**Hand-over after the visit: slicing shop for hard materials**

The customer slices magnet alloy, sapphire, ceramic and semiconductor billets, and loses too much time on single-billet machines. They want a four-axis, double-station diamond multi-wire saw: four grooved rollers, two billets cut at once. We expect to sell 40 a year.

**Work**
- Billets 630 x 160 x 150 mm, up to 7.5 g/cm³, glued to 30 mm sacrificial beams.
- Slices 1.5 to 20 mm thick, depending on the order.
- Diamond wire 0.25 mm, bought in 15 km lengths, run both ways at 20 to 30 N and at least 1,600 m/min.
- Both billets cut through within three hours.

**Place**
- Bay 2.0 m wide and 2.9 m long, with the machine running and its screen in use.
- 2.8 m clear height under the hoist beam.
- 1.8 m of aisle in front. One operator loads from there with the hoist.
- No more than 5 t, dry, with billets.

**Connections**
- 380 V three-phase with neutral, 50 Hz, on a 100 A feeder.
- Air at 0.6 MPa, G1/4.
- Chiller hoses G1.
- Mist extraction hose for a 100 mm spigot.

**Duty**
- Water-based coolant full of abrasive grit, every shift. It must not reach drives or bearings.
- The wire must stop within 5 s, also when the mains fail. Guards stay locked until it has.
- Rollers wear. Their fitter wants to change one from the front, leaving the drives in place.

**Our side**
We are a machine-tool builder. We have one portal mill for large work, and our sheet is no longer than 3 m.

**Design reasoning**

**What the brief amounts to**

- A billet weighs 0.63 x 0.16 x 0.15 m x 7,500 kg/m³ = 113 kg.
- The finest slices need about 370 turns of wire. Each turn wraps a roller by 90°, so at 30 N a roller carries 370 x 30 x √2 = 16 kN.
- 370 wires bowed by 10 mm over the 125 mm between roller axis and billet press on it with 370 x 2 x 30 x 10/125 = 1.8 kN. With the weight of billet, beam, work plate and table, each table's support carries about 3.3 kN.

**1. Stack the two stations**

The rollers stand at the corners of a rectangle, 410 mm apart across and 370 mm in height. One wire, wound round all four, forms an upper and a lower web, and a table lifts a billet through each.

- Billets end to end would double the roller length. Deflection under the same load per length grows about tenfold, and the machine grows from 2.56 to about 3.2 m, too long for the bay.
- Billets side by side would widen the roller spacing to about 605 mm, so the wire bows more, and would leave the lower crossing idle.

The webs lie 550 mm apart. With the lower table at its top stop and the upper one at its bottom stop, about 20 mm still separates billet and arm.

**2. One housing for all bearings**

Separate bearing blocks would need aligning for each roller. Instead, one grey-iron housing has front, middle and motor walls, with each roller's seats bored in line. It stands on a ribbed iron bed. Two 16 mm dowels, 1,244 mm apart, place it: the front one in a hole, the rear one in a slot, so the distance between them is not critical. Two 50 mm tie bars brace the front wall.

A welded frame of 40 x 40 x 3 mm tube carries the covers and stays out of the cutting loop.

**3. Rollers that leave forwards**

- Diameter over the covering is 180 mm. At 1,800 m/min that is 3,183 rpm, within direct reach of a 5.5 kW servo on each roller.
- The 42CrMo4 core is 170 mm outside and 126 mm inside. Under 16 kN it bends by about 0.02 mm over its length (I = 2.9 x 10⁷ mm⁴, bearings about 840 mm apart).
- The covering is 5 mm of cast polyurethane, 92 Shore A, with 90° grooves. The first set has 64 grooves at 10 mm pitch: 63 slices a billet, 126 a cycle.
- Each end runs in two 7214 bearings. The rear pair locates and the front pair floats 0.6 mm each way. A roller 20 K warmer than the housing grows 0.2 mm.
- An M24 drawbolt pulls both tapers home: 300 N m / (0.2 x 24 mm) = 62 kN. With it out and the front cartridge drawn, the roller slides forward off the rear taper (30 mm) and tang (12 mm). Upper rollers then lift out between the walls, and lower ones leave sideways. Motor and coupling stay. A roller weighs about 60 kg, and the upper one bars the hoist's way to the one below. A cradle must therefore bear a lower roller before its front cartridge is drawn; where it stands and how it comes out are to be worked out.

**4. Tables fed from behind**

Each table sits on a ductile-iron arm that reaches through a slot in the middle wall, so rails and ball screw stay out of the wet. At 3.3 kN the arm's root sees about 17 MPa.

The billet starts 22 mm below the web and rises 185 mm. A straight wire then lies 13 mm deep in the beam, and one bowed by 10 mm still 3 mm. Stops allow 190 mm.

A 0.4 kW servo drives a 32 x 5 mm screw through 40:1. Ideally that could push 1.27 x 40 x 2π / 0.005 = 64 kN, so the amplifier limits thrust to 16 kN.

**5. Loading under a low hoist**

A hood that lifts clear of its own 1 m height would reach 3 m, above the hoist beam. This one slides 1,540 mm forward on telescopic slides and leaves 804 mm open before the housing. The work plate with its handle is 686 mm long.

The hoist sets the plate on a 180 mm shoe, with the centre of mass 70 mm inside the tip. At the lower shoe, the upper one stands in the chain's way over those 70 mm. A C-hook rated for 250 kg therefore comes with the machine: its throat, 120 mm deep and 150 mm high, passes round the upper shoe, and the 314 mm between that shoe and the lower billet take its arm and a spreader bar. The operator removes the eyes and pushes the plate into the table's 60° dovetail. With the eyes off, some 30 kg of weight on the handle would tip the load, and a pull could draw it off the shoe. Each shoe must get a keeper that holds the plate's tongue down and keeps the load's centre of mass inside the tip whenever the hoist doesn't carry it; its strength is to be worked out.

**6. Wire units under the deck**

Spools, traverses and tension arms lie in two bays below the cutting room. The left unit is the right one turned half round, so both use the same parts.

A dead-weight dancer adds inertia at each reversal and needs new weights for each tension. A servo arm is set by torque: 2 x 30 N x 0.18 m = 10.8 N m, from a 21 N m motor. A load cell on each side reads the tension.

The spool's barrel is 160 mm across and 200 mm wide; 15 km builds up to 180 mm. It is turned from 42CrMo4 with a 20 mm wall, because wound wire squeezes it.

**7. Keeping grit in one room**

Stainless deck, bulkhead and hood enclose the wet room. At each end of a roller a flinger's rib runs in a labyrinth with 1 mm clearance, purged with air. Air wipes clean the wire where it leaves.

Four spray bars share 120 L/min. Each lays 30 L/min through 0.4 mm slits about 632 mm long in all: a 2 m/s curtain across the web.

A lift gate with two shutters closes the bulkhead's service hatches. The pump and the cutting speed are released only while it is down.

**8. Stopping without mains**

Rollers and spools hold roughly 100 kJ. All amplifiers share a 600 V link. If the mains fail, braking feeds this link, which keeps the controls alive, and a resistor rated at 150 kJ a stop burns the rest. Springs hold the guard locks, also without power; they are freed only at standstill.

**Making**

- Bed and housing: full-mould castings. At 40 a year, a foam pattern each avoids permanent pattern equipment. They carry 5 to 6 mm of stock and are finished on the portal mill.
- Feed seats and table arms: sand castings, 80 of each a year, with 1.5° draft (2° in the arms' pockets) and 4 mm of stock.
- Spindles, sleeves and roller plugs: turned, with the fits that must run true ground in one holding.
- Coverings: cast onto the core, then trued and grooved in one holding.
- Covers, tank and ducts: laser-cut and folded. The hood's wrap would be 3.4 m long, so its sides are separate sheets, butt-welded on.
- Bought: motors, bearings, rails, ball screws, hood slides, pump, filter, guard locks, control gear and the C-hook.

**Assembly**

1. Level the bed on six feet, then lower the housing onto its dowels.
2. Lower frame, deck and bulkhead over it.
3. Fit the bench-built feeds, then the rear cartridges from the wet side.
4. Fit the tie bars. Bring in the rollers one at a time, first the lower ones on the cradle, then the upper ones in a sling, and let go of each only when its front cartridge and drawbolt are in. Then fit couplings and motors.
5. Fit gate, tension arms, traverses, spools and pulleys.
6. Fit spray bars, hood, tank, pump and the pre-wired cabinet. Lay the cables while the sides are open.
7. Fit the covers, wind the web, and test for leaks and safe stops.

**Check against the brief**

| Target | Verdict |
|---|---|
| Two billets, 630 x 160 x 150 mm | Met up to the end of the cut, with thin gaps: 5 mm beside the spray bars, and 2 mm under the foam wiper at the roof. At the 190 mm stop the upper billet would press 3 mm into that foam, so the wiper must be cut away above it |
| Slices 1.5 to 20 mm | First set gives about 9.7 mm. Other pitches need regrooved coverings; the finest is to be tested |
| 20 to 30 N | Met; the arm motor has nearly twice the torque |
| 1,600 m/min | Met by drive speed: 1,800 m/min. Pulley life to be tested |
| 15 km of wire | Met: wound to 180 mm, inside 220 mm flanges |
| Three hours | To be tested; 163 mm at 1 mm/min takes 163 minutes |
| Bay 2.0 x 2.9 m | Met: 1.77 m with the screen swung out, 2.56 m long |
| Height 2.8 m | Met: 2.47 m |
| Aisle 1.8 m | Met: the open hood and its handle reach 1.48 m |
| One operator loads with the hoist | Not yet met: without keepers, a load off the hoist can tip or be drawn off its shoe |
| 5 t | Estimated 4.4 t; to be weighed |
| 100 A feeder | Met: 72 A at full load; the breaker is 80 A |
| Air, chiller, extraction | Met: G1/4, G1, 100 mm spigot |
| Grit kept from drives and bearings | To be tested |
| Stop in 5 s, guards locked | Estimated 4 s; to be tested |
| Roller changed from the front | Met at the upper rollers; not yet at the lower ones, which lack their cradle. At the lower right roller, the bracket with the two wire pulleys beside it comes off and the front stop button's cable is untied first |

**Weak spots still open**

- Only the amplifier's limit protects the feed from its motor's full thrust. The feed coupling must become one that slips just above 16,000 x 0.005 / 2π = 13 N m.
- With one drain blocked, the trough is estimated to fill to 3 mm below the lower arm's slot. A leak probe behind it stops the pump, but only once slurry is through. The trough needs a level switch of its own, which isn't in the model yet.
- If one spool takes both lengths of wire, its bore stress is estimated at 460 MPa at 39 N, against 270 MPa with one. To be tested, once yield and fatigue over the reversals are worked out; if they fall short, the wall must be thicker.
- The 100 mm pulleys turn at 5,730 rpm on small sealed bearings, whose grease life at that speed is to be worked out before release.
- The 1 mm bridges in the spray slits lie between wires at 10 mm pitch, but may shade a wire at fine pitches. Those sets need bars with slits spaced to suit.

I have yet to draw the shoes' keepers and the roller cradle, so the model below lacks them, as it does the wiper's cut-out, the slipping feed couplings, the trough's level switch and the bought C-hook. I won't release the machine without all of these.

design.py (build123d, millimetres) builds the pieces and their assembly, and ends with product, the parts list, where each made piece names the folder of its shop programs. Its other words: bodies: what moves as one, the first standing still; joins: how the copies of a body hold; joints: a tree, each at 0 in the pose drawn; stops: copies that meet at the end of a range; couples: gears, screws, belts and cables; springs: their two ends; cables: drawn only; order: each copy with the way it comes from, and how far; show: about six seconds of the product at work; yearly: how many are made in a year; spec: the ratings, loads, sizes and flows of such a product; drives: what moves each axis; tools: tool points with their payload; harnesses: wires and cables with their ends, holds and runs, cut to length. Part 1 of 11:

FILE: design.py
"""Four-roller, double-station diamond multi-wire saw.

x to the right of the centre line, y from the front panel to the rear, z from the floor.
Sizes, modelling helpers, pieces, the fitting sequence, lines, wiring, assembly, product.
"""

import functools
import math
from collections import defaultdict, namedtuple
from contextlib import contextmanager

from build123d import *


UP, DOWN = Vector(0, 0, 1), Vector(0, 0, -1)
RIGHT, LEFT = Vector(1, 0, 0), Vector(-1, 0, 0)
REAR, FRONT = Vector(0, 1, 0), Vector(0, -1, 0)
BOTH = (1, -1)
SIDES = {"right": 1, "left": -1}
CUT, INWARD = Mode.SUBTRACT, (Align.CENTER, Align.CENTER, Align.MIN)

# ---------------------------------------------------------------- sizes: covers
SHEET, HOOD_SHEET = 2, 1.5
SEAM = 2
BODY_X, BODY_REAR, BODY_CHAMFER = 658, 2460, 52
DOOR_Z, WAIST_Z, SPLIT_Z, ROOF_Z = 421, 990, 1157, 1992
PANEL_DEPTH = 20
SILL_Z = DOOR_Z - 3
SILL_LIP, SILL_FOOT, SILL_NOTCH, SILL_SCREW_IN, SILL_SCREW_Y = 16, 36, 35, 27, (500, 1400)
CENTRE_X, CENTRE_LIP = 313, 34
FOLD_Y, MEET_Y, DOOR_END_Y, ENCLOSURE_Y = 333, 935, 1486, 1227
HINGE_Z, HINGE_SIZE, HINGE_LEAF, HINGE_AXIS = (502, 913), 48, 5, 6
HINGE_HOLE_X, HINGE_HOLE_Y = 14, 14
CORNER_DOOR_SWING, FOLDING_DOOR_SWING, CABINET_DOOR_SWING = 182, 166, 184
PIVOT_X, PIVOT_Y, SIDE_DOOR_SWING = 650, 1478, 119
SERVICE_PIVOT_Y, SERVICE_LOCK_Y = 1498, 2240
DOOR_LOCK_OFFSET, DOOR_LOCK_H, MULLION_X, MULLION_DEPTH, MULLION_T = 87, 30, 25, 25, 4
PORT_OFFSET, PORT_Z, PORT_W, PORT_H = 295, 868, 318, 146
DOOR_PANE_W, DOOR_PANE_H, DOOR_PANE_T = 388, 204, 4
PORT_SCREWS = [(-115, 92), (115, 92), (-115, -92), (115, -92), (-184, 0), (184, 0)]
PULL_OFFSET, PULL_Z, PULL_W, PULL_H = 45, 865, 56, 92
FOOT_BOLT_Y, FOOT_BOLT_Z, FOOT_BOLT_LIFT = 270, 450, 18
DATA_PLATE_Y, DATA_PLATE_Z = 1230, 725
SKIRT_X, SKIRT_OUT, SKIRT_CHAMFER, SKIRT_RIM = 692, 52, 54, 20
SKIRT_Z0, SKIRT_Z1, SKIRT_SEAM_Y = 163, 410, 222
SKIRT_SCREW_Z, SKIRT_SCREW_EDGE, SKIRT_SCREW_SPANS = (188, 375), 15, 6
HOOD_X, HOOD_Y0, HOOD_Y1, HOOD_CHAMFER = 614, 67, 1222, 102
HOOD_Z0, HOOD_Z1 = 993, 2000
HOOD_STAGE, HOOD_LIP = 770, 20  # the slides run out in two such stages, which leaves 800 open in front of the housing
SEAL_LIP, TOP_SEAL_T = 12, 6
STIFFENER_X, STIFFENER_L, STIFFENER_LEG = 200, 1100, 30
HOOD_WELD_Y = 189  # the sides are butt-welded to the front here and brushed flush, as the whole blank would be longer than a sheet
WINDOW_X, WINDOW_Z, WINDOW_H, WINDOW_BORDER = 315, 1190, 454, 30
WINDOW_SILL, CHANNEL_Z, CHANNEL_H, PANE_X, PANE_T = 50, 14, 264, 292, 6
FIXED_PANE_Z, LIFT_PANE_Z, PANE_LIFT = (171, 430), (38, 206), 130  # over the window's lower edge
WINDOW_SCREW_X, WINDOW_SCREW_Z = (-302, -100, 100, 302), (31, 234, 440)
PANE_PULL_Z, PANE_PULL_SPAN = 168, 132
WINDOW_BACKING_T, PANE_MAGNET_AT, PANE_MAGNET_D = 3, (240, 44), 6
SWITCH_POST_Y, SWITCH_POST_W, SWITCH_POST_T = 94, 70, 3
PANE_BOLT_AT, PANE_BOLT_D, PANE_BOLT_STROKE, PANE_LOCK_T, PANE_LOCK_CAN = (240, 30), 6, 8, 20, 28
HANDLE_Z, HANDLE_SPAN = 1119, 520
GATE_X, GATE_Z, GATE_H, GATE_Y, GATE_DEPTH = 474, 1950, 440, 1256, 32
GATE_TRAVEL, GATE_FLOAT, GATE_WIPER_T = 400, 4, 10
GATE_TRIM_X, GATE_TRIM_W, GATE_TRIM_T = 460, 20, 3
HATCH_X, HATCH_Z, HATCH_W, HATCH_H, HATCH_RIM, HATCH_SEAL_T = 400, 1765, 100, 310, 15, 10
MAST_X, MAST_Z0, MAST_Z1, MAST_W, MAST_DEPTH, MAST_HEAD, MAST_WALL = 552, 1520, 2470, 30, 60, 50, 2.5
GATE_ROD_X, GATE_ROD_D, ROD_SOCKET, GATE_BUSH_Z, GATE_BUSH_H = 502, 16, 25, (2175, 2340), 70
CYLINDER_X, CYLINDER_Y, CYLINDER_Z, CYLINDER_BRACKET_T, CYLINDER_FORK = 420, 1274, 1514, 3, 22.3
ROD_NECK, ROD_THREAD, ROD_SIZE = 28, 22, (10, 1.25)  # ISO 6432, bore 25
CONSOLE_Y, CONSOLE_W, CONSOLE_DEPTH, CONSOLE_BEVEL = 1460, 370, 145, 27
CONSOLE_Z0, SCREEN_Z0, SCREEN_Z1, CONSOLE_Z1 = 1165, 1311, 1601, 1698
SCREEN_GAP, SCREEN_BACK, SCREEN_PIVOT = 3, 14, (112, 35)
SCREEN_SWING, SCREEN_STOP_R, COUPLING_HOLE = 60, 28, 64
PENDANT_Y, PENDANT_Z, PENDANT_H, PENDANT_SOCKET_Z, BUTTON_HOLE = 1920, 1590, 170, 1195, 22.3
FRONT_STOP_AT, BAY_STOP_AT, STATION_W = (290, 1080), (990, 850), 72  # (x, z) and (y, z) on the roller housing
EXHAUST_X, EXHAUST_Y, EXHAUST_Z, EXHAUST_D, EXHAUST_R, BAFFLE_DEPTH = -500, 1394, 1250, 100, 80, 60
REAR_DOOR_Z0, REAR_DOOR_Z1, GASKET_W, GASKET_H, GASKET_SQUEEZE, EAVES = 944, 1984, 10, 17, 3, 8

# ---------------------------------------------------------------- sizes: bed and frame
FOOT_X, FOOT_Y, FOOT_THREAD = 556, (110, 1230, 2350), 95
BED_X, BED_OUT, BED_Z0, BED_Z, BED_WALL, BED_RIB = 670, 30, 170, 385, 20, 16
BED_RIB_Y = (110, 445, 860, 1230, 1668, 2010, 2350)
SPINE_X, SPINE_Y0, SPINE_Y1, SPINE_Z, SPINE_TOP = 300, 433, 1680, 750, 45
DRIP_TRAY_X, DRIP_TRAY_Y, FOOT_BOSS = 612, (46, 2436), 80
PAD, PAD_R, CAST_R, DRAFT = 8, 4, 10, 1.5  # castings: a pad's height and root, other fillets, draft in sand
BED_STOCK, HOUSING_STOCK, SAND_STOCK = 6, 5, 4  # on the faces to be machined
DOWEL_D, DOWEL_L, DOWEL_X, DOWEL_SLOT_L, DOWEL_SLOT_R = 16, 50, 170, 20, 6.5
TUBE, TUBE_WALL, TUBE_CORNER, FRAME_X, FRAME_Z, FOOT_PLATE = 40, 3, 1, 614, 1990, 10
LEG_X, LEG_Y, SHORT_POST_Y, POST_Y = 290, 120, 1320, (1510, 2416)
DECK_X, DECK_Y, DECK_Z, DECK_RIM, DECK_CHAMFER = 632, 38, 958, 30, 34
SLIDE_Y, SLIDE_L, SLIDE_Z, SLIDE_T, HOOD_RAIL_T, SLIDE_BRACKET_T = 695, 1030, 1043, 36, 8, 5
TRACK_HOLE, TRACK_SLOTS, RUNNER_HOLE, RUNNER_SLOTS = 380, (-485, -380, 485), 150, (-440, -150, 440)  # from a slide's middle
SLIDE_SLOT_L = 7.5
JAMB_X, LOCK_Z = 590, 1200
DECK_STUD_X, DECK_STUD_Z, STUD_SPIGOT, PIVOT_SPIGOT = 298, 974, 8, 5

# ---------------------------------------------------------------- sizes: rollers
ROLLER_X, ROLLER_Z = 205, {"lower": 1355, "upper": 1725}
ROLLER_D, ROLLER_L, COVERING_T = 180, 640, 5
GROOVES, GROOVE_PITCH, GROOVE_DEPTH, WIRE_D = 64, 10, 0.6, 0.25  # 90 degree grooves
WEB_Y = 928
HOUSING_X, HOUSING_Z, HOUSING_FLOOR, HOUSING_SILL, HOUSING_LEDGE, TROUGH_Y = 350, 1890, 30, 35, 25, 473
FRONT_WALL, MIDDLE_WALL, MOTOR_WALL = (486, 563), (1300, 1377), (1580, 1625)  # over their pads
FRONT_WEB, MIDDLE_WEB, MOTOR_WEB = (506, 555), (1300, 1353), (1588, 1617)  # the walls between their pads
SLEEVE_D, FLANGE_D, FLANGE_T, FLANGE_CIRCLE = 184, 236, 18, 210
REAR_FLANGE_D, REAR_FLANGE_T, REAR_FLANGE_CIRCLE, FLINGER_D = 228, 8, 204, 150
CAP_D, CAP_CIRCLE, CAP_AT, CAP_T = 162, 144, 116, 12
AIR_PORT, GREASE_PORT = 252, 288  # degrees round the cap
DISTRIBUTOR_Z = 1310
JOURNAL_D, BEARING_D, BEARING_W, BEARING_AT = 70, 125, 24, (14, 62)  # 7214
BEARING_FLOAT, BEARING_NIP = 0.6, 0.03  # of the front pair each way, and on the rear pair
NOSE_D, TAPER_D, TAPER_TIP, TAPER_L, PLUG_D, PLUG_L = 84, 76, 66, 30, 130, 60
TANG_D, TANG_FLATS, TANG_L, PLUG_FLOOR, TANG_SLOT_DEPTH = 56, 40, 12, 34, 10
SPINDLE_END, COUPLING_AT, COUPLING_L, TAIL_D, TAIL_L, KEYSEAT_FLOOR = 104, 180, 110, 45, 50, 17
SPANNER_FLATS, SPANNER_Z = 65, (-42, -14)
DRAWBOLT_D, DRAWBOLT_SEAT, DRAWBOLT_L, DRAWBOLT_THREAD = 24, 74, 755, 50
DRAWBOLT_COLLAR, DRAWBOLT_COLLAR_T, DRAWBOLT_HEAD, DRAWBOLT_FLATS = 40, 14, 32, 27
LABYRINTH, LABYRINTH_DEPTH, PASSAGE_D, PURGE_AT, GREASE_AT = (110, 122), 4, 4, 7, 50
CORD, SLEEVE_RING, SLEEVE_RING_AT, CAP_RING, CAP_RING_AT = 3, 179, 28, 120, -7  # O-rings
RING_LEAD_IN = 3  # length of the lead-in where an O-ring enters a bore: 18 degrees, ISO 3601-2
MOTOR_FACE_Z, MOTOR_WINDOW_X, MOTOR_WINDOW_Z = 1205, 50, (1245, 1425)
SERVO_PILOT, SERVO_CIRCLE, SERVO_SHAFT, SERVO_SHAFT_L = 114.3, 200, 35, 79  # 180 servo flange

# ---------------------------------------------------------------- sizes: feeds (heights from the web)
CUT_END, FEED_LIMIT, STROKE, FEED_LEAD = 185, 187, 190, 5  # at the cut's end a straight wire lies 13 deep in the beam, one bowed by 10 still 3
BILLET_L, BILLET_W, BILLET_H, BEAM_T, WORK_PLATE_L, WORK_PLATE_T = 630, 160, 150, 30, 644, 15
DOVETAIL_W, DOVETAIL_H, DOVETAIL_ANGLE = 100, 12, 60
TABLE_W, TABLE_T, TABLE_Y, TABLE_L = 145, 35, 647, 596
CATCH_TRAY_X, CATCH_TRAY_Y, CATCH_TRAY_H = 105, (-35, 603), 35
ARM_X, ARM_Z0, ARM_Z1, HEEL_T = 55, -362, -254, 35
SLOT_X, SLOT_Z0, SLOT_Z1, GUIDE_X, GUIDE_W = 62, -402, -24, 72, 30
LOADING_Z, SHOE_X, SHOE_EAR, SHOE_L, SHOE_Z, SHOE_BOLT = (-265, -13), 62, 125, 180, (-258, -220), (108, -236)
LIFTING_SPAN, GRIP_SPAN, GRIP_REACH = 140, 120, 42
SADDLE_X, SADDLE_Y, SADDLE_T, SADDLE_Z0, SADDLE_Z1 = 135, 1440, 30, -380, -150
RAIL_X, RAIL_Y, BLOCK_L, BUFFER_L = 95, 1515, 98, 20
SEAT_FLOOR_Y, NUT_BRACKET_H, BELLOWS_SEAT, SUPPORT_Z, GEARBOX_Z = 1560, 50, 45, -88, 30
SEAT_X, SEAT_EDGE, SEAT_PAD, SEAT_BOLT_Z, RAIL_SHOULDER, BLOCK_SHOULDER = 122, 116, 2, (-310, -180, -40), 4, 5
SCREW_HOUSING_X, TENON_X, TENON_H, FEED_SWITCH_X = 65, 12, 4, 51.5
FEED_COUPLING_Z, SHAFT_WAY_X, GEARBOX_LIFT = -45, 22, 4
SPRAY_X, SPRAY_D, SPRAY_BORE, SPRAY_HOLE = 96, 21.3, 16.1, 22
SPRAY_RISE = {"lower": 161, "upper": 40}  # the lower bars pass over the cartridges' flanges; the wire would have to bow 44 to meet the upper
SLIT_W, SLIT_PITCH, SLIT_RUN, SLIT_SAW, SLIT_SAW_OFFSET = 0.4, 80, 61, 20, 15
SPRAY_LEAD = 5  # each curtain meets the wires so far before the billet

# ---------------------------------------------------------------- sizes: right wire unit (the left is turned half round)
WIRE_X, SPOOL_Z, SPOOL_FLANGE, SPOOL_BARREL, SPOOL_PACK, SPOOL_W, SPOOL_CHEEK = 540, 505, 220, 160, 180, 200, 20
SPOOL_CIRCLE, DRIVE_PLATE_L, CONE_L, SPOOL_STAND_X, SPOOL_STAND_T, STAND_EAR, STAND_EAR_W = 100, 61, 15, 98, 34.5, 30, 42
SPOOL_BORE, SPOOL_SHAFT, CONE_D, CONE_TIP = 120, 48, 80, 74
PULLEY_R, PULLEY_W, PULLEY_HUB, PULLEY_MOUNT = 50, 16, 84, 20
PULLEY_BEARING_W, SHIELD_D, SHIELD_RECESS, SHIELD_GAP = 10, 26, 2, 0.5
COLLAR_D, COLLAR_H, AIR_WIPE_D, AIR_WIPE_H = 25, 30, 36, 22
APRON_Z, APRON_REACH, APRON_LEG = 548, 112, 28
TRAVERSE_Z, TRAVERSE_TRAVEL, TRAVERSE_LEAD = 680, 95, 5
TRAVERSE_BASE_T, TRAVERSE_RAIL, TRAVERSE_SCREW, TRAVERSE_AXIS, TRAVERSE_END = 12, -45, 10, 25, 212
TRAVERSE_BASE_Y, TRAVERSE_RAIL_L, TRAVERSE_SHOULDER = (-80, 45), 280, 3
CARRIAGE_L, CARRIAGE_H, CARRIAGE_WING = 60, 68, (28, 40)
TENSION_Y, TENSION_ARM, TENSION_TAIL, TENSION_SWING, TENSION_ARM_T = 356, 180, 85, 25, 20
TENSION_MOTOR_X, TENSION_STAND_X, TENSION_STAND_T, TENSION_PILOT, TENSION_SHAFT = 463, 84, 24.5, 130, 24
TENSION_FLANGE, TENSION_CIRCLE = 142, 165
SPOOL_KEYWAY, TENSION_KEYWAY = (14, 27.8), (8, 15.3)  # DIN 6885: width, and reach from the axis
GREASE_PUMP_Y, GREASE_PUMP_Z = 600, 620
DECK_PULLEY_Z, DECK_BRACKET_X, DECK_BRACKET_T = 1070, 332, 6
FEELER_X, FEELER_Z, FEELER_D, INSULATOR_D, INSULATOR_L, INSULATOR_HEAD = 307, 1500, 8, 20, 85, 4

# ---------------------------------------------------------------- sizes: coolant and cabinet
TANK_X, TANK_Y0, TANK_Y1, TANK_Z = 560, 1740, 2370, 690
PUMP_X, PUMP_Y, PUMP_DEPTH, PUMP_PORT_Z, PORT_REACH, MANIFOLD_Z = 430, 2040, 285, 65, 100, 1550
FILTER_X, FILTER_H, FILTER_PORT_Z, FILTER_OUTLET, UNION_L = -320, 340, 245, (100, 60, 90), 45
DRAIN_X, DRAIN_Z, DRAIN_D, BASKET_Y, BASKET_W, BASKET_L, BASKET_H = 215, 827, 88.9, 1850, 790, 140, 75
BASKET_X, BASKET_RAIL_L, BASKET_RAIL_H, BASKET_RAIL_SPAN = -95, 855, 78, 180
DRAIN_Y, DRAIN_BORE, DRAIN_SPIGOT, DRAIN_SOCKET, DRAIN_RING, DRAIN_RING_Y = (1312, 1785), 80.9, 88, 30, 85, 1606
DRAIN_HOLE, LEAK_OFF_Z, CHILLER_X, CHILLER_Z = 90, 821, 300, 500
LEAK_PROBE_AT, TRAY_DRAIN_AT, TANK_OUTLET_AT, OUTLET_SOCKET_L = (-80, 835), (450, 700), (-490, 1850), 22
HAND_HOLE_Y, HAND_HOLE_Z, HAND_HOLE_D = (1845, 2190), 500, 146
WEIR_Y, WEIR_H, LEVEL_SWITCH_X, FLOAT_D = 1950, 170, 200, 38
PIPE_D, PIPE_BORE, PIPE_THREAD = 33.7, 27.3, 21
CABINET_Y, CABINET_PLATE_T, BOSS_L = 2150, 3, 22
LAMP_SPAN = 380
BOARD_W, BOARD_H, BOARD_T, BOARD_Z = 100, 72, 1.6, 15
BOARD_TERMINAL_X, BOARD_TERMINAL_Y = {"supply": -40, "feelers": -15, "relay": 36}, -28
MAIN_PLUG, TENSION_PLUG, TRAVERSE_PLUG = 200, 80, 70  # behind the motors' flanges
AIR_X, AIR_SET_Z, GATE_VALVE_Z = -450, 1300, 1120
RESISTOR_X, RESISTOR_Z, SHELF_Z, SHELF_W, SHELF_DEPTH = 0, 1830, 1730, 660, 160
CABINET_SWITCH_X = 110
G1, G12, G14 = (33.25, 2.309), (20.96, 1.814), (13.16, 1.337)  # ISO 228: diameter, pitch

# ---------------------------------------------------------------- sizes: ways for the wiring
TIE_HOLE, TIE_SPREAD, WIDE_SPREAD, WALL_TIE_HOLE, WALL_TIE_EDGE = 6, 8, 13, 8, 12  # a tie's holes, and how far they stand from the bundle's middle or a wall's edge
GLAND_X, GLAND_Z, GLAND_HOLE, GLAND_T, GLAND_PITCH = 490, 1370, 50, 10, 11
TRAY_Y, TRAY_Z, TRAY_W, TRAY_H, TRAY_SCREW_Y = (1790, 2150), 790, 72, 80, (1695, 2095)
TAIL_Y, TAIL_Z = (1635, 1730), 490
DUCT_W, DUCT_LIP, BAY_DUCT_LIP, DUCT_LEG, DUCT_SCREW_Z, DUCT_T = 26, 24, 36, 70, 55, 1.5
BAY_DUCT_Y, BAY_DUCT_L, BAY_DUCT_Z, WET_DUCT_Z = 1035, 1090, 432, 1375
TIE_RAIL_X, TIE_RAIL_Z, TIE_RAIL_W, TIE_RAIL_H, TIE_MOUNT_Z, TIE_MOUNT_H = 563, (1000, 1850), 54, 30, 1540, 7
ENTRY_X, ENTRY_Y, ENTRY_W, ENTRY_L, COMB_T, COMB_Z = 510, 2300, 140, 120, 4, 915
WALL_STUD_AT, FRAME_STUD_Z = (2370, 1700), 760  # (y, z) on the cabinet's side walls; on the right rear post
PLATE_W, PLATE_H, LEDGE_W, LEDGE_DEPTH = 1170, 972, 840, 200
POWER_ROW, DRIVE_ROW, CONTROL_ROW, TERMINAL_ROW = 1815, 1539, 1220, 1010
DUCT_ROWS, ROW_DUCT_X, WAY_W, WAY_H, WAY_SLOT, WAY_PITCH = (1098, 1354, 1715, 1920), (-490, 410), 40, 60, 11, 20
POWER_DEPTH, CONTROL_DEPTH, HEAVY_DEPTH, BRACKET_DEPTH, MOTOR_DEPTH = 18, 44, 78, 97, 105  # from the mounting plate, at which each kind of wire runs
FIBRE_DEPTH, LOW_DEPTH, LOW_AXIS_PITCH, BRACKET_Z = 155, 175, 25, 1335  # LOW: of the amplifiers in the control row
STRIP_X, STRIP_COLUMNS, STRIP_PITCH = 190, 72, 5
COMB_X = {"signals": 460, "earth": 490, "mains": 520, "drives": 555}  # the pump's cable takes the earth's lane on the left
SIGNAL_LANE_Y, DRIVES_LANE_Y, SIGNAL_LEDGE_X, DRIVES_LEDGE_X, DATA_LANE_Y, DATA_TIE_X = 2305, 2352, (360, 40), (400, 240, 80, 0), 2270, (330, 200, 70)
DRIVES_WALL_AT, CABINET_TIE_Z, MARGIN_X, MARGIN_TIE_Z, BRACKET_T = (2295, 1180), (1120, 1380, 1620), 562, (1480, 1750), 3
STRAP_LOOP_Z, FAN_LOOP_Z, FIBRE_LOOP, COIL_R, COIL_TURNS, COIL_TAIL = 1340, 1080, 40, 26, 32, 47
TIE_RAIL_LANES = {"thick": (556, (1720, 1460, 1200, 1050)), "thin": (570, (1815, 1600, 1380, 1170, 1020))}  # x, and the ties' heights
TRAY_TIE_Y, SIGNAL_LANE_Z, DROP_TIE_Z = {"drives": (1860, 2110), "signals": (1760, 1880, 2030)}, 868, 910
TAIL_LANES, TAIL_TIE_Z, BAY_LANES = {"drives": 1700, "signals": 1655}, {"drives": 560, "signals": (510, 700)}, {"drives": 451, "signals": 465}
BAY_TIE_Y, BAY_COVERED = {"drives": (640, 900, 1170, 1360, 1545), "signals": (695, 830, 1090, 1210, 1410, 1560)}, (-220, 400)  # the latter from the web
BEAM_TIE_Y, WAIST_TIE_Y, CROSS_TIE_X, POST_TIE_Z = (450, 740, 880, 1140, 1400), (1960, 1790, 1620), (-130, 100, 330), (1490, 1290, 1050)
MOTOR_RIM_Y, MOTOR_RIM_Z, FEED_TIE_AT = 1605, (1750, 1590, 1420, 1230, 1040), (220, 1150)
SWITCH_TIE_X, SWITCH_TIE_Z, SWITCH_LEAD_TURN, SWITCH_LEAD_HOLE = 280, {"lower": 1000, "upper": 1570}, 16, 8
FRONT_RIM_Y, FRONT_RIM_Z, LOW_RIM_Z = {"front": 516, "lower": 527, "upper": 537, "rear": 546}, (1750, 1620, 1480), (1200, 1120)
WET_LANES, BARREL_TIE_Z, SWITCH_POST_TIE_Z, SLIDE_TIE_Y, SLIDE_TIE_Z = (354.8, 360.6, 366, 371.4), (1150, 1290), (1120, 1015), (205, 560, 880, 1140), 992

# ---------------------------------------------------------------- sizes that follow from the above
FEET = [(x, y) for x in (-FOOT_X, FOOT_X) for y in FOOT_Y]
ROLLER_R, COVERING_BORE = ROLLER_D / 2, ROLLER_D - 2 * COVERING_T
WIRE_R = ROLLER_R - GROOVE_DEPTH + WIRE_D
WEB_Z = {"lower": ROLLER_Z["lower"] - ROLLER_R, "upper": ROLLER_Z["upper"] + ROLLER_R}
WEB_FRONT = WEB_Y - (GROOVES - 1) * GROOVE_PITCH / 2
ROLLER_CENTRES = [(s * ROLLER_X, z) for z in ROLLER_Z.values() for s in BOTH]
SPRAY_Z = {station: z + SPRAY_RISE[station] for station, z in WEB_Z.items()}
SPRAY_CENTRES = [(s * SPRAY_X, z) for z in SPRAY_Z.values() for s in BOTH]
FEELER_CENTRES = [(s * FEELER_X, FEELER_Z) for s in BOTH]
DECK_STUDS = [(s * DECK_STUD_X, DECK_STUD_Z) for s in BOTH]
TIE_Z = sum(ROLLER_Z.values()) / 2
WALL_T = FRONT_WALL[1] - FRONT_WALL[0]
FRONT_NOSE = WEB_Y - ROLLER_L / 2 - FRONT_WALL[1]  # more than taper and tang, so that a slung roller comes off them between the walls
REAR_NOSE = MIDDLE_WALL[0] - WEB_Y - ROLLER_L / 2
LOCKNUT_AT = BEARING_AT[1] + BEARING_W
BULKHEAD_Y = MIDDLE_WALL[0] - SHEET
FRAME_IN, FRAME_OUT = FRAME_X - TUBE / 2, FRAME_X + TUBE / 2
FRAME_REAR, EAVES_Z, BEAM_Z = POST_Y[1] + TUBE / 2, FRAME_Z - TUBE, DECK_Z - TUBE / 2
PANEL_IN = BODY_X - PANEL_DEPTH
LOWER_PANEL_Y, LOWER_PANEL_Z = DOOR_END_Y + 2 * SEAM, (DOOR_Z + SPLIT_Z - SEAM) / 2
LOWER_PANEL_L = BODY_REAR - LOWER_PANEL_Y
SKIRT_SIDE_L = BODY_REAR - 2 * SKIRT_SEAM_Y
SKIRT_JOINTS = (SKIRT_SEAM_Y, BODY_REAR - SKIRT_SEAM_Y)
SKIRT_SCREW_PITCH = (SKIRT_SIDE_L - 2 * SKIRT_SCREW_EDGE) / SKIRT_SCREW_SPANS
SKIRT_SCREW_Y = [SKIRT_SEAM_Y + SKIRT_SCREW_EDGE + k * SKIRT_SCREW_PITCH for k in range(SKIRT_SCREW_SPANS + 1)]
HOOD_WALL_H = HOOD_Z1 - HOOD_SHEET - HOOD_Z0
SLIDE_X = HOOD_X - HOOD_SHEET - HOOD_RAIL_T - SLIDE_T
CONSOLE_PORT = (CONSOLE_Y + CONSOLE_W / 2, CONSOLE_Z0 + 70)
GATE_ROD_Y = GATE_Y + GATE_DEPTH / 2
GATE_STOP_Z = (GATE_BUSH_Z[0] - GATE_BUSH_H / 2 - GATE_TRAVEL, GATE_BUSH_Z[1] + GATE_BUSH_H / 2)
RAIL_L = SADDLE_Z1 - SADDLE_Z0 + STROKE
FEED_SWITCH_Z = (SADDLE_Z0 - 6, SADDLE_Z0 + NUT_BRACKET_H + FEED_LIMIT + 14)
SEAT_Z0, SEAT_Z1 = SADDLE_Z0 - BUFFER_L, SADDLE_Z0 + RAIL_L + BUFFER_L
HOUSING_PAD_X, TROUGH_Z, SPINE_WALL_X = HOUSING_X + PAD, SPINE_Z + HOUSING_FLOOR, SPINE_X - PAD
FRONT_WEB_Y, WET_DUCT_L = sum(FRONT_WEB) / 2, BULKHEAD_Y - FRONT_WEB[0]
SPINE_RELIEFS = [(FRONT_WALL[1] + 10, MIDDLE_WALL[0] - 15), (MIDDLE_WALL[1], MOTOR_WALL[0] - 10)]
HOUSING_LUGS = (SPINE_Y0 + 20, SPINE_Y1 - 30)
FRONT_DOWEL, REAR_DOWEL = Vector(-DOWEL_X, HOUSING_LUGS[0]), Vector(DOWEL_X, HOUSING_LUGS[1])
DRAIN_CENTRES = [(s * DRAIN_X, DRAIN_Z) for s in BOTH]
SPOOL_MOTOR_Y = WEB_Y + SPOOL_W / 2 + SPOOL_CHEEK + DRIVE_PLATE_L + 4
TRAVERSE_Y, LOAD_PULLEY_Y = WEB_Y - PULLEY_R, WEB_FRONT - PULLEY_R
TRAVERSE_STOPS = (-CARRIAGE_L / 2 - TRAVERSE_TRAVEL, CARRIAGE_L / 2 + 10 + TRAVERSE_TRAVEL)
TRAVERSE_START = TRAVERSE_STOPS[0] - 35
TABLE_Z = ARM_Z1 + SHEET + TABLE_T
TENSION_Z = TRAVERSE_Z + 2 * PULLEY_R - TENSION_ARM
LOAD_PULLEY_Z = TRAVERSE_Z + 4 * PULLEY_R
SPOOL_X = WIRE_X - SPOOL_PACK / 2
SPRAY_L = MIDDLE_WALL[1] + 31 - FRONT_WALL[0]
LID_Z = TANK_Z + 3
RISER_X, RISER_Y, OUTLET_Z = Vector(FILTER_X, PUMP_Y, LID_Z) + FILTER_OUTLET
RISER_Z = OUTLET_Z + 82
RISER_L = MANIFOLD_Z - 17 - RISER_Z
CABINET_H, CABINET_DEPTH = EAVES_Z - DECK_Z, FRAME_REAR - CABINET_Y
CABINET_Z = DECK_Z + CABINET_H / 2
CABINET_IN, CABINET_FLOOR_Z = FRAME_IN - SHEET, DECK_Z + SHEET
PLATE_Y, LEDGE_Z = CABINET_Y + SHEET + BOSS_L + CABINET_PLATE_T, CABINET_Z - PLATE_H / 2 + CABINET_PLATE_T
SIDE_DUCT_X, SIDE_DUCT_Z = ROW_DUCT_X[0] - WAY_W / 2, (DUCT_ROWS[0] - WAY_W / 2, DUCT_ROWS[-1] + WAY_W / 2)
REAR_DOOR_X = BODY_X - 36
REAR_DOOR_H, REAR_DOOR_Z = REAR_DOOR_Z1 - REAR_DOOR_Z0, (REAR_DOOR_Z0 + REAR_DOOR_Z1) / 2
TRAY_DRAINS = [(s * TRAY_DRAIN_AT[0], WEB_Y + s * (TRAY_DRAIN_AT[1] - WEB_Y)) for s in BOTH]

# ---------------------------------------------------------------- materials and finishes
IRON, DUCTILE, S235, DC01 = "cast iron GJL-300", "ductile iron GJS-600", "mild steel S235", "steel DC01"
C45, CRMO, SS304, ALU = "steel C45", "alloy steel 42CrMo4", "stainless steel 304", "aluminium 6061-T6"
URETHANE = "cast polyurethane"
LIGHT, WHITE, BLUE_GREY, EPOXY = "#c2bfbc paint", "#e4e2de paint", "#7b8390 paint", "#6f7782 paint"
BRUSHED, BRIGHT, NICKEL, BLACKENED, ANODISED = "stainless steel", "steel", "nickel", "blackened steel", "aluminium"
BLACK, GREY, DARK = "black plastic", "grey plastic", "dark grey paint"

# Threads: pitch and tap drill. Metric screws: clearance hole, counterbore, head of ISO 4762, its key
PITCH = {3: 0.5, 4: 0.7, 5: 0.8, 6: 1, 8: 1.25, 10: 1.5, 12: 1.75, 16: 2, 24: 3, 30: 3.5, **dict([G14, G12, G1])}
TAP_DRILL = {3: 2.5, 4: 3.3, 5: 4.2, 6: 5, 8: 6.8, 10: 8.5, 12: 10.2, 16: 14, 24: 21, 30: 26.5, G14[0]: 11.8, G12[0]: 19, G1[0]: 30.75}
CLEARANCE = {3: 3.4, 4: 4.5, 5: 5.5, 6: 6.6, 8: 9, 10: 11, 12: 13.5, 16: 17.5}
COARSE_CLEARANCE = {5: 5.8}  # ISO 273, for screws that stand far apart
COUNTERBORE = {3: 6.5, 4: 8, 5: 10, 6: 11, 8: 14, 10: 18, 12: 20, 16: 26}
CAP_HEAD = {3: 5.5, 4: 7, 5: 8.5, 6: 10, 8: 13, 10: 16, 12: 18, 16: 24}
CAP_KEY = {3: 2.5, 4: 3, 5: 4, 6: 5, 8: 6, 10: 8, 12: 10, 16: 14}
BUTTON_HEAD = {4: (7.6, 2.2), 5: (9.5, 2.75), 6: (10.5, 3.3)}


# ================================================================ modelling helpers

def plane(origin=(0, 0, 0), z=UP, x=None):
    """A plane that faces z. An upright one has its y pointing up."""
    z = Vector(z)
    if x is None:
        x = RIGHT if abs(z.Z) > 0.99 else UP.cross(z)
    return Plane(origin, x, z)


def grid(us, vs):
    return [(u, v) for u in us for v in vs]


def corners(u, v):
    return grid((-u, u), (-v, v))


def polar(r, angle):
    return r * math.cos(math.radians(angle)), r * math.sin(math.radians(angle))


def ring(circle, count, start=0):
    return [polar(circle / 2, start + 360 * k / count) for k in range(count)]


def rectangle(u0, u1, v0, v1, r=0):
    return [(u0, v0, r), (u1, v0, r), (u1, v1, r), (u0, v1, r)]


def centred(w, h, r=0, u=0, v=0):
    return rectangle(u - w / 2, u + w / 2, v - h / 2, v + h / 2, r)


def symmetric(half):
    """An outline from its right half, given from bottom to top."""
    return [*half, *((-u, *rest) for u, *rest in reversed(half))]


class Bevel(float):
    """A chamfer, which stands in an outline in place of a corner's radius."""


EDGE, LEAD_IN, WELD_CHAMFER, BOSS_ROOT = Bevel(0.5), Bevel(1), Bevel(2), Bevel(6)


def profile(points, on=Plane.XY):
    """A sketch through the points (u, v) or (u, v, corner radius)."""
    with BuildSketch(on) as sketch:
        Polygon(*[p[:2] for p in points], align=None)
        for u, v, *size in points:
            if any(size):
                corner = min(sketch.vertices(), key=lambda c: math.hypot(c.X - u, c.Y - v))
                (chamfer if isinstance(size[0], Bevel) else fillet)(corner, float(size[0]))
    return sketch.sketch


def prism(points, start, end, on=Plane.XY, mode=Mode.ADD):
    """Extrudes an outline from start to end along its plane's normal."""
    extrude(profile(points, on.offset(start)), end - start, dir=on.z_dir, mode=mode)


def along_y(points, y0, y1, mode=Mode.ADD):
    """Extrudes an outline in (x, z) from y0 to y1."""
    prism(points, -y1, -y0, Plane.XZ, mode)


def turned(points, mode=Mode.ADD):
    """Revolves an outline in (diameter, z) about z."""
    revolve(profile([(d / 2, *rest) for d, *rest in points], Plane.XZ), Axis.Z, mode=mode)


def block(x0, x1, y0, y1, z0, z1, mode=Mode.ADD):
    with Locations(((x0 + x1) / 2, (y0 + y1) / 2, (z0 + z1) / 2)):
        Box(abs(x1 - x0), abs(y1 - y0), abs(z1 - z0), mode=mode)


def rounds(d, start, end, places=((0, 0),), on=Plane.XY, mode=Mode.ADD):
    """Cylinders from start to end along a plane's normal."""
    with Locations(*[on.location * Pos(u, v, (start + end) / 2) for u, v in places]):
        Cylinder(d / 2, abs(end - start), mode=mode)


def bores(d, start, end, places=((0, 0),), on=Plane.XY):
    rounds(d, start, end, places, on, CUT)


def bores_y(d, y0, y1, places):
    bores(d, -y1, -y0, places, Plane.XZ)


def hexagon(flats, z0, z1, mode=Mode.ADD):
    prism(ring(flats / math.cos(math.pi / 6), 6), z0, z1, mode=mode)


def groove(d, root, z0, z1):
    """The corners of a groove in a turned outline."""
    return [(d, z0), (root, z0), (root, z1), (d, z1)]


def ring_groove(d, ring_bore, z):
    """For an O-ring, which it squeezes by a fifth."""
    return groove(d, ring_bore + 0.2, z - 2, z + 2)


def stud(d, length):
    """The outline of a threaded end below z = 0, with its chamfer and its relief."""
    pitch = PITCH[d]
    root = round(d - 1.5 * pitch, 1)
    return [(0, -length), (d, -length, Bevel(0.8 * pitch)), (d, (root - d) / 2 - 3), (root, -3), (root, 0)]


Seat = namedtuple("Seat", "d depth at along lead", defaults=[LEAD_IN])


def seats(*fits):
    """Bored fits, each with a lead-in of the length lead at its mouth."""
    rooms = []
    for d, depth, mouth, along, lead in fits:
        with BuildPart() as room:
            turned([(0, 0), (d + 2 * LEAD_IN, 0), (d, lead), (d, depth), (0, depth)])
        rooms.append(plane(mouth, along) * room.part)
    add(rooms, mode=CUT)


def bush(outside, bore, length):
    with BuildPart() as p:
        rounds(outside, 0, length)
        if bore:
            bores(bore, 0, length)
    return p.part


def slug(d, length, edge=EDGE):
    with BuildPart() as p:
        turned([(0, 0), (d, 0, edge), (d, length, edge), (0, length)])
    return p.part


def plate(outline, t, *windows):
    with BuildPart() as p:
        prism(outline, 0, t)
        for window in windows:
            prism(window, 0, t, mode=CUT)
    return p.part


def box_tube(length, w=TUBE, h=TUBE, wall=TUBE_WALL):
    return plate(centred(w, h, wall + TUBE_CORNER), length, centred(w - 2 * wall, h - 2 * wall, TUBE_CORNER))


Disc = namedtuple("Disc", "d u v")


def blended(shapes, on, without=()):
    """One sketch of outlines and discs, less others, with a casting's radius at every corner."""
    with BuildSketch(on) as sketch:
        for group_of_shapes, mode in ((shapes, Mode.ADD), (without, CUT)):
            for shape in group_of_shapes:
                if isinstance(shape, Disc):
                    with Locations((shape.u, shape.v)):
                        Circle(shape.d / 2, mode=mode)
                else:
                    Polygon(*[p[:2] for p in shape], align=None, mode=mode)
        tangents = defaultdict(list)
        for side, end in grid(sketch.edges(), (0, 1)):
            tangents[round((side @ end).X, 2), round((side @ end).Y, 2)].append(side % end)
        sharp = [v for v in sketch.vertices() if Vector.cross(*tangents[round(v.X, 2), round(v.Y, 2)]).length > 0.05]
        if sharp:
            fillet(sharp, CAST_R)
    return sketch.sketch


def core(mouth, depth, way, r=CAST_R - 2, draft=0):
    """The room of a cast pocket, with a fillet round its floor."""
    with BuildPart() as room:
        extrude(mouth, depth, dir=way, taper=draft)
        fillet(room.edges().group_by(Axis((0, 0, 0), way))[-1], r)
    return room.part


def pads(shapes, on, height, root=PAD_R):
    """Raises pads from a cast face along its plane's normal, with a fillet or bevel at their roots."""
    way = on.z_dir * math.copysign(1, height)
    extrude(blended(shapes, on), abs(height), dir=way)
    (chamfer if isinstance(root, Bevel) else fillet)(edges(Select.LAST).group_by(Axis((0, 0, 0), way))[0], float(root))


Facing = namedtuple("Facing", "way box")


def faced(facings):
    """Takes the stock off a casting's faces, which look toward way. box: x0, x1, y0, y1, z0, z1 of what goes."""
    stock = []
    for facing in facings:
        with BuildPart() as layer:
            block(*facing.box)
        stock.append(layer.part)
    add(stock, mode=CUT)


def half_turn(a, b, c):
    """The tangent of half the angle by which a path turns left at b."""
    before, after = (b - a).normalized(), (c - b).normalized()
    return math.tan(math.atan2(before.cross(after).Z, before.dot(after)) / 2)


def outer_radius(t):
    """Of a bend. Inside it is one thickness, and more in thick sheet."""
    return t + (t if t < 3 else math.ceil(1.25 * t) if t < 6 else 1.5 * t)


def flange(a, b, out, inward, height, t, longer=(0, 0), mitre=(0, 0)):
    """Folds the sheet's edge a-b, which looks toward out, square toward inward. Height is over the outside."""
    along, length, r = (b - a).normalized(), (b - a).length, outer_radius(t)
    centre, flat = a + inward * r, height - r
    with BuildSketch(Plane(centre, out, inward.cross(out))) as bend:
        Circle(r)
        Circle(r - t, mode=CUT)
        Rectangle(2 * r, 2 * r, align=Align.MIN, mode=Mode.INTERSECT)
    extrude(bend.sketch, length, dir=along)
    u0, u1 = -longer[0], length + longer[1]
    leg = [(u0, 0), (u1, 0), (u1 - mitre[1] * flat, flat), (u0 + mitre[0] * flat, flat)]
    extrude(profile(leg, Plane(centre + out * (r - t), along, along.cross(inward))), t, dir=out)


def pan(outline, heights, t=SHEET):
    """A sheet with its outer face on z = 0, whose edges (anticlockwise) are folded toward -z; height 0 leaves one plain.
    The bends end in reliefs at blunt and at hollow corners."""
    points, n = [Vector(*p[:2]) for p in outline], len(outline)
    heights = heights if isinstance(heights, list) else [heights] * n
    outs = [(points[(k + 1) % n] - points[k]).normalized().cross(UP) for k in range(n)]
    turns = [half_turn(points[k - 1], points[k], points[(k + 1) % n]) for k in range(n)]
    base, r = [], outer_radius(t)
    for k in range(n):
        d0, d1, cosine = r * bool(heights[k - 1]), r * bool(heights[k]), outs[k - 1].dot(outs[k])
        base.append(points[k] - (outs[k - 1] * (d0 - d1 * cosine) + outs[k] * (d1 - d0 * cosine)) / (1 - cosine**2))
    prism([(p.X, p.Y) for p in base], -t, 0)
    for k in (k for k in range(n) if heights[k]):
        ends, along = (k, (k + 1) % n), UP.cross(outs[k])
        closed = [turns[e] > 0 and heights[e] > 0 and heights[e - 1] > 0 for e in ends]
        reliefs = [t + heights[k - 1] * (e == k) if turns[e] < 0 else t * (shut and turns[e] < 0.9) for e, shut in zip(ends, closed)]
        longer = [shut * (relief + (r - t) * turns[e] - 0.3) for e, shut, relief in zip(ends, closed, reliefs)]
        flange(base[k] + along * reliefs[0], base[ends[1]] - along * reliefs[1], outs[k], DOWN, heights[k], t, longer)


def folded(path, z0, z1, t=SHEET, top=None, bottom=None):
    """An upright sheet folded along a path, with the metal on its left. top, bottom: each side's inward lip."""
    points, last = [Vector(*p) for p in path], len(path) - 1
    alongs = [(b - a).normalized() for a, b in zip(points, points[1:])]
    turns = [0, *(half_turn(*points[k - 1:k + 2]) for k in range(1, last)), 0]
    face, back, r = [], [], outer_radius(t)
    for k, p in enumerate(points):
        along = alongs[min(k, last - 1)]
        q = p + UP.cross(along) * t + along * t * turns[k]
        radii = (0, 0) if not turns[k] else (r, r - t) if turns[k] > 0 else (r - t, r)
        face.append((p.X, p.Y, radii[0]))
        back.append((q.X, q.Y, radii[1]))
    prism(face + back[::-1], z0 + r * bool(bottom), z1 - r * bool(top))
    for widths, out, z in ((top, UP, z1 - r), (bottom, DOWN, z0 + r)):
        for k in (k for k, width in enumerate(widths or []) if width):
            a = points[k] + alongs[k] * (r * turns[k] + 0.3 * bool(turns[k]))
            b = points[k + 1] - alongs[k] * (r * turns[k + 1] + 0.3 * bool(turns[k + 1]))
            beside = [0, *widths, 0]
            mitre = (turns[k] * bool(beside[k]), turns[k + 1] * bool(beside[k + 2]))
            flange(a + UP * z, b + UP * z, out, UP.cross(alongs[k]), widths[k], t, mitre=mitre)


# Screw holes stand once, with their screws, in the fitting sequence below, which enters them in HOLES
# in each piece's own coordinates; ports and passages stand above their piece. They are every piece's last feature.
# kind: "drill", "ream", "counterbore", "countersink" (d at the face, 90 degrees) or "tap" (depth of thread; drilled 3 pitches on)
ScrewHole = namedtuple("ScrewHole", "kind d depth at along")
HOLES = defaultdict(list)
PIECES = {}
drilled, tapped = functools.partial(ScrewHole, "drill"), functools.partial(ScrewHole, "tap")


def screw_holes(name):
    patterns, rooms = defaultdict(list), []
    for hole in HOLES[name]:
        patterns[hole[:3]].append(plane(hole.at, hole.along).location)
    for (kind, d, depth), places in patterns.items():
        with BuildPart() as room:
            if kind == "countersink":
                Cone(d / 2, d / 2 - depth, depth, align=INWARD)
            else:
                Cylinder(d / 2, depth, align=INWARD)
            if kind == "tap":
                Cylinder(TAP_DRILL[d] / 2, depth + 3 * PITCH[d], align=INWARD)
        rooms += [place * room.part for place in places]
    if rooms:
        add(rooms, mode=CUT)

# A bought unit's sockets, terminals, leads and hose ports stand above it, by name; the wiring ends at them.
# boss: diameter and height of what stands on the face. pocket: width, height and depth of what opens in it, once for each pole
Port = namedtuple("Port", "by at out boss pocket poles pitch", defaults=[None, None, 1, 0])
PORTS = {}
ROUND_SOCKETS = {"M12": (12, 9), "M17": (17, 10), "M23": (23, 12)}  # IEC 61076-2, and the usual motor sockets
JACKS = {"RJ45": (12, 7, 13), "LC": (5, 5, 10)}  # IEC 60603-7, IEC 61754-20


def round_socket(by, at, out):
    return Port(by, at, out, ROUND_SOCKETS[by.split()[0]])


def jack(by, at, out):
    return Port(by, at, out, pocket=JACKS[by])


def header(poles, at, out):
    return Port(f"pluggable 3.81 {poles}", at, out, pocket=(3.81 * poles + 1, 8, 6))


def terminals(poles, pitch, at, out):
    return Port("ferrule", at, out, None, (0.65 * pitch, 0.65 * pitch, 3.5), poles, pitch)


def push_in(d, at, out):
    return Port("fitting", at, out, (d + 5, 6))


def pole_places(port):
    return [((k - (port.poles - 1) / 2) * port.pitch, 0) for k in range(port.poles)]


def port_features(name):
    for port in PORTS[name].values():
        on = plane(port.at, port.out)
        if port.boss:
            rounds(port.boss[0], -2, port.boss[1], on=on)
        if port.pocket:
            with Locations(on), Locations(*pole_places(port)):
                Box(*port.pocket[:2], 2 * port.pocket[2], mode=CUT)


def listed(holes=(), ports=(), **entry):
    """Enters make_<piece> in the list of pieces, and gives the piece its ports and screw holes."""
    def enter(make):
        folder = make.__name__.removeprefix("make_")
        name = folder.replace("_", " ").capitalize()
        PIECES[name] = entry if "bought" in entry else {"folder": folder, **entry}
        HOLES[name] += holes
        PORTS[name] = dict(ports)

        @functools.wraps(make)
        def finished():
            with BuildPart() as p:
                add(make())
                port_features(name)
                screw_holes(name)
            return p.part
        return finished
    return enter


def made(material, finish, **more):
    return listed(material=material, finish=finish, **more)


def bought(title, finish, grams, **more):
    return listed(bought=title, finish=finish, grams=grams, **more)


def mirrored(make):
    with BuildPart() as p:
        add(make.__wrapped__())
        mirror(about=Plane.YZ, mode=Mode.REPLACE)
    return p.part


def thread(is_male, size, start, end):
    """size: a metric coarse diameter, or (diameter, pitch). start, end: z on the piece's axis, or points."""
    d, pitch = size if isinstance(size, tuple) else (size, PITCH[size])
    start, end = ([*p] if isinstance(p, (tuple, Vector)) else [0, 0, p] for p in (start, end))
    return {"male": is_male, "d": d, "pitch": pitch, "from": start, "to": end}


male, female = functools.partial(thread, True), functools.partial(thread, False)


# ================================================================ standard parts

def make_cap_screw(d, length):
    with BuildPart() as p:
        head = CAP_HEAD[d]
        turned([(0, -length), (d - 1, -length), (d, 0.5 - length), (d, 0), (head, 0), (head, 0.9 * d), (0.9 * head, d), (0, d)])
        hexagon(CAP_KEY[d], 0.45 * d, d, CUT)
    return p.part


def make_button_screw(d, length):
    with BuildPart() as p:
        head, h = BUTTON_HEAD[d]
        turned([(0, -length), (d - 1, -length), (d, 0.5 - length), (d, 0), (head, 0), (0.92 * head, 0.4 * h), (0.4 * head, h), (0, h)])
        hexagon(0.6 * d, 0.4 * h, h, CUT)
    return p.part


def make_countersunk_screw(d, length):
    with BuildPart() as p:
        turned([(0, -length), (d - 1, -length), (d, 0.5 - length), (d, -0.62 * d), (2.24 * d, 0), (0, 0)])
        hexagon(0.6 * d, -0.44 * d, 0, CUT)
    return p.part


def nut(d, flats, h):
    with BuildPart() as p:
        hexagon(flats, 0, h)
        bores(d, 0, h)
    return p.part


@listed(bought="ISO4032 M10", material=SS304, finish=BRUSHED)
def make_axle_nut():
    return nut(10, 16, 8.4)


@bought("thin nut ISO 8675 M10 x 1.25, stainless", BRUSHED, 6, threads=[female(ROD_SIZE, 0, 5)])
def make_rod_nut():
    return nut(10, 16, 5)


@listed(bought="ISO4032 M30")
def make_foot_nut():
    return nut(30, 46, 25.6)


@bought("mounting nut M22 x 1.5, stainless", BRUSHED, 16, threads=[female((22, 1.5), 0, 8)])
def make_mounting_nut():
    return nut(22, 27, 8)


def o_ring(bore):
    with BuildPart() as p:
        Torus((bore + CORD) / 2, CORD / 2)
    return p.part


@listed(bought=f"ORING {SLEEVE_RING}x{CORD}", material="rubber NBR")
def make_sleeve_o_ring():
    return o_ring(SLEEVE_RING)


@listed(bought=f"ORING {CAP_RING}x{CORD}", material="rubber NBR")
def make_cap_o_ring():
    return o_ring(CAP_RING)


@listed(bought=f"ORING {DRAIN_RING}x{CORD}", material="rubber NBR")
def make_drain_o_ring():
    return o_ring(DRAIN_RING)


@bought("large washer ISO 7093 8, stainless", BRUSHED, 6)
def make_handle_washer():
    return bush(24, 8.4, 2)


@bought("extra large washer ISO 7094 16", "zinc steel", 87)
def make_shaft_washer():
    return bush(56, 17.5, 5)


def dowel_pin(d, length):
    with BuildPart() as p:
        turned([(0, 0), (d, 0, Bevel(d / 10)), (d, length, Bevel(d / 10)), (0, length)])
    return p.part


@listed(bought=f"ISO2338 {DOWEL_D}x{DOWEL_L}")
def make_stop_pin():
    return dowel_pin(DOWEL_D, DOWEL_L)


@listed(bought=f"ISO2338 {DOWEL_D}x{DOWEL_L}")
def make_housing_dowel():
    return dowel_pin(DOWEL_D, DOWEL_L)


def servo_case(square, length, pilot, shaft, flange_t, plug):
    """The flange's face is z = 0, the shaft points to +z, the plug stands on +y."""
    with BuildPart() as p:
        half, flat = square / 2, 0.2 * square
        prism(centred(square, square, square / 15), -flange_t, 0)
        prism(symmetric([(flat, -half), (half, -flat), (half, flat), (flat, half)]), -0.85 * length, -flange_t)
        rounds(0.65 * square, -length, -0.85 * length)
        rounds(pilot - 0.04, 0, 3)
        rounds(max(0.22 * square, 20), half - 1, half + square / 6, [(0, plug)], plane(z=REAR, x=RIGHT))
        bores(shaft + 0.1, -0.5 * length, 3)
        bores(0.5 * square + 1, -0.5 * length - 0.1, -flange_t + 0.1)
    return p.part


def servo_socket(by, square, plug):
    """One hybrid cable carries power, encoder and brake."""
    return {"socket": round_socket(by, (0, square / 2 + square / 6, -plug), REAR)}


def servo_shaft(square, length, shaft, reach, flange_t):
    with BuildPart() as p:
        rounds(shaft, -flange_t, reach)
        rounds(0.5 * square, -0.5 * length, -flange_t)
    return p.part


MAIN_SERVO = "AC servo motor 380 V 5.5 kW, 17.5 N m, 3000 to 4500 rpm, 180 flange, with encoder"


@bought(MAIN_SERVO, "black paint", 20000, ports=servo_socket("M23 8", 180, MAIN_PLUG))
def make_main_motor_case():
    return servo_case(180, 290, SERVO_PILOT, SERVO_SHAFT, 18, MAIN_PLUG)


@bought(MAIN_SERVO, BRIGHT, 7000)
def make_main_motor_shaft():
    with BuildPart() as p:
        add(servo_shaft(180, 290, SERVO_SHAFT, SERVO_SHAFT_L, 18))
        rounds(45, 3.2, 4)
        block(13, 20.5, -5, 5, SERVO_SHAFT_L - 44, SERVO_SHAFT_L - 4)  # key 10 x 8
    return p.part


SPOOL_SERVO = "AC spindle servo motor 380 V 5.5 kW, 17.5 N m, 3000 to 4500 rpm, 180 flange, shaft 48 in paired bearings, with encoder and shaft earthing brush"


@bought(SPOOL_SERVO, "black paint", 22000, ports=servo_socket("M23 8", 180, MAIN_PLUG))
def make_spool_motor_case():
    return servo_case(180, 290, SERVO_PILOT, SPOOL_SHAFT, 18, MAIN_PLUG)


@bought(SPOOL_SERVO, BRIGHT, 9000)
def make_spool_motor_shaft():
    """With a full spool it whirls at 4700 rpm and runs at 2900; with an empty one at 5700 and 3600."""
    with BuildPart() as p:
        w, reach = SPOOL_KEYWAY
        add(servo_shaft(180, 290, SPOOL_SHAFT, SERVO_SHAFT_L, 18))
        rounds(SPOOL_SHAFT + 10, 3.2, 4)
        block(reach - 9.3, reach - 0.3, -w / 2, w / 2, SERVO_SHAFT_L - 60, SERVO_SHAFT_L - 4)  # key 14 x 9
    return p.part


# ================================================================ bed, frame and skirt

@bought("levelling foot, disc 110, stem M30, 30 kN", "#4a4745 paint", 3400, threads=[male(30, 110, 250)])
def make_levelling_foot():
    with BuildPart() as p:
        turned([(0, 0), (112, 0, 4), (112, 22, 8), (52, 36), (48, 80), (30, 80), (30, 250), (0, 250)])
        hexagon(36, 80, 105)
    return p.part


def in_both_bays(x0, x1, y0, y1):
    """A rectangle of the right wire unit, and the same of the left one."""
    return [(x0, x1, y0, y1), (-x1, -x0, 2 * WEB_Y - y1, 2 * WEB_Y - y0)]


def stand_pads(shoulder, margin):
    """Under the spool and tension stands. Behind each stand a shoulder is left, which squares it."""
    spool, tension = (half + STAND_EAR_W + margin for half in (SPOOL_STAND_X, TENSION_STAND_X))
    return [*in_both_bays(SPOOL_X - spool, SPOOL_X + spool, SPOOL_MOTOR_Y - SPOOL_STAND_T - 2 * margin, SPOOL_MOTOR_Y + shoulder),
            *in_both_bays(TENSION_MOTOR_X - shoulder, TENSION_MOTOR_X + TENSION_STAND_T + 2 * margin, TENSION_Y - tension, TENSION_Y + tension)]


def bed_outline(inset):
    x, y0, y1, c = BED_X - inset, inset - BED_OUT, BODY_REAR + BED_OUT - inset, 50 - inset / 2
    return symmetric([(x - c, y0), (x, y0 + c), (x, y1 - c), (x - c, y1)])
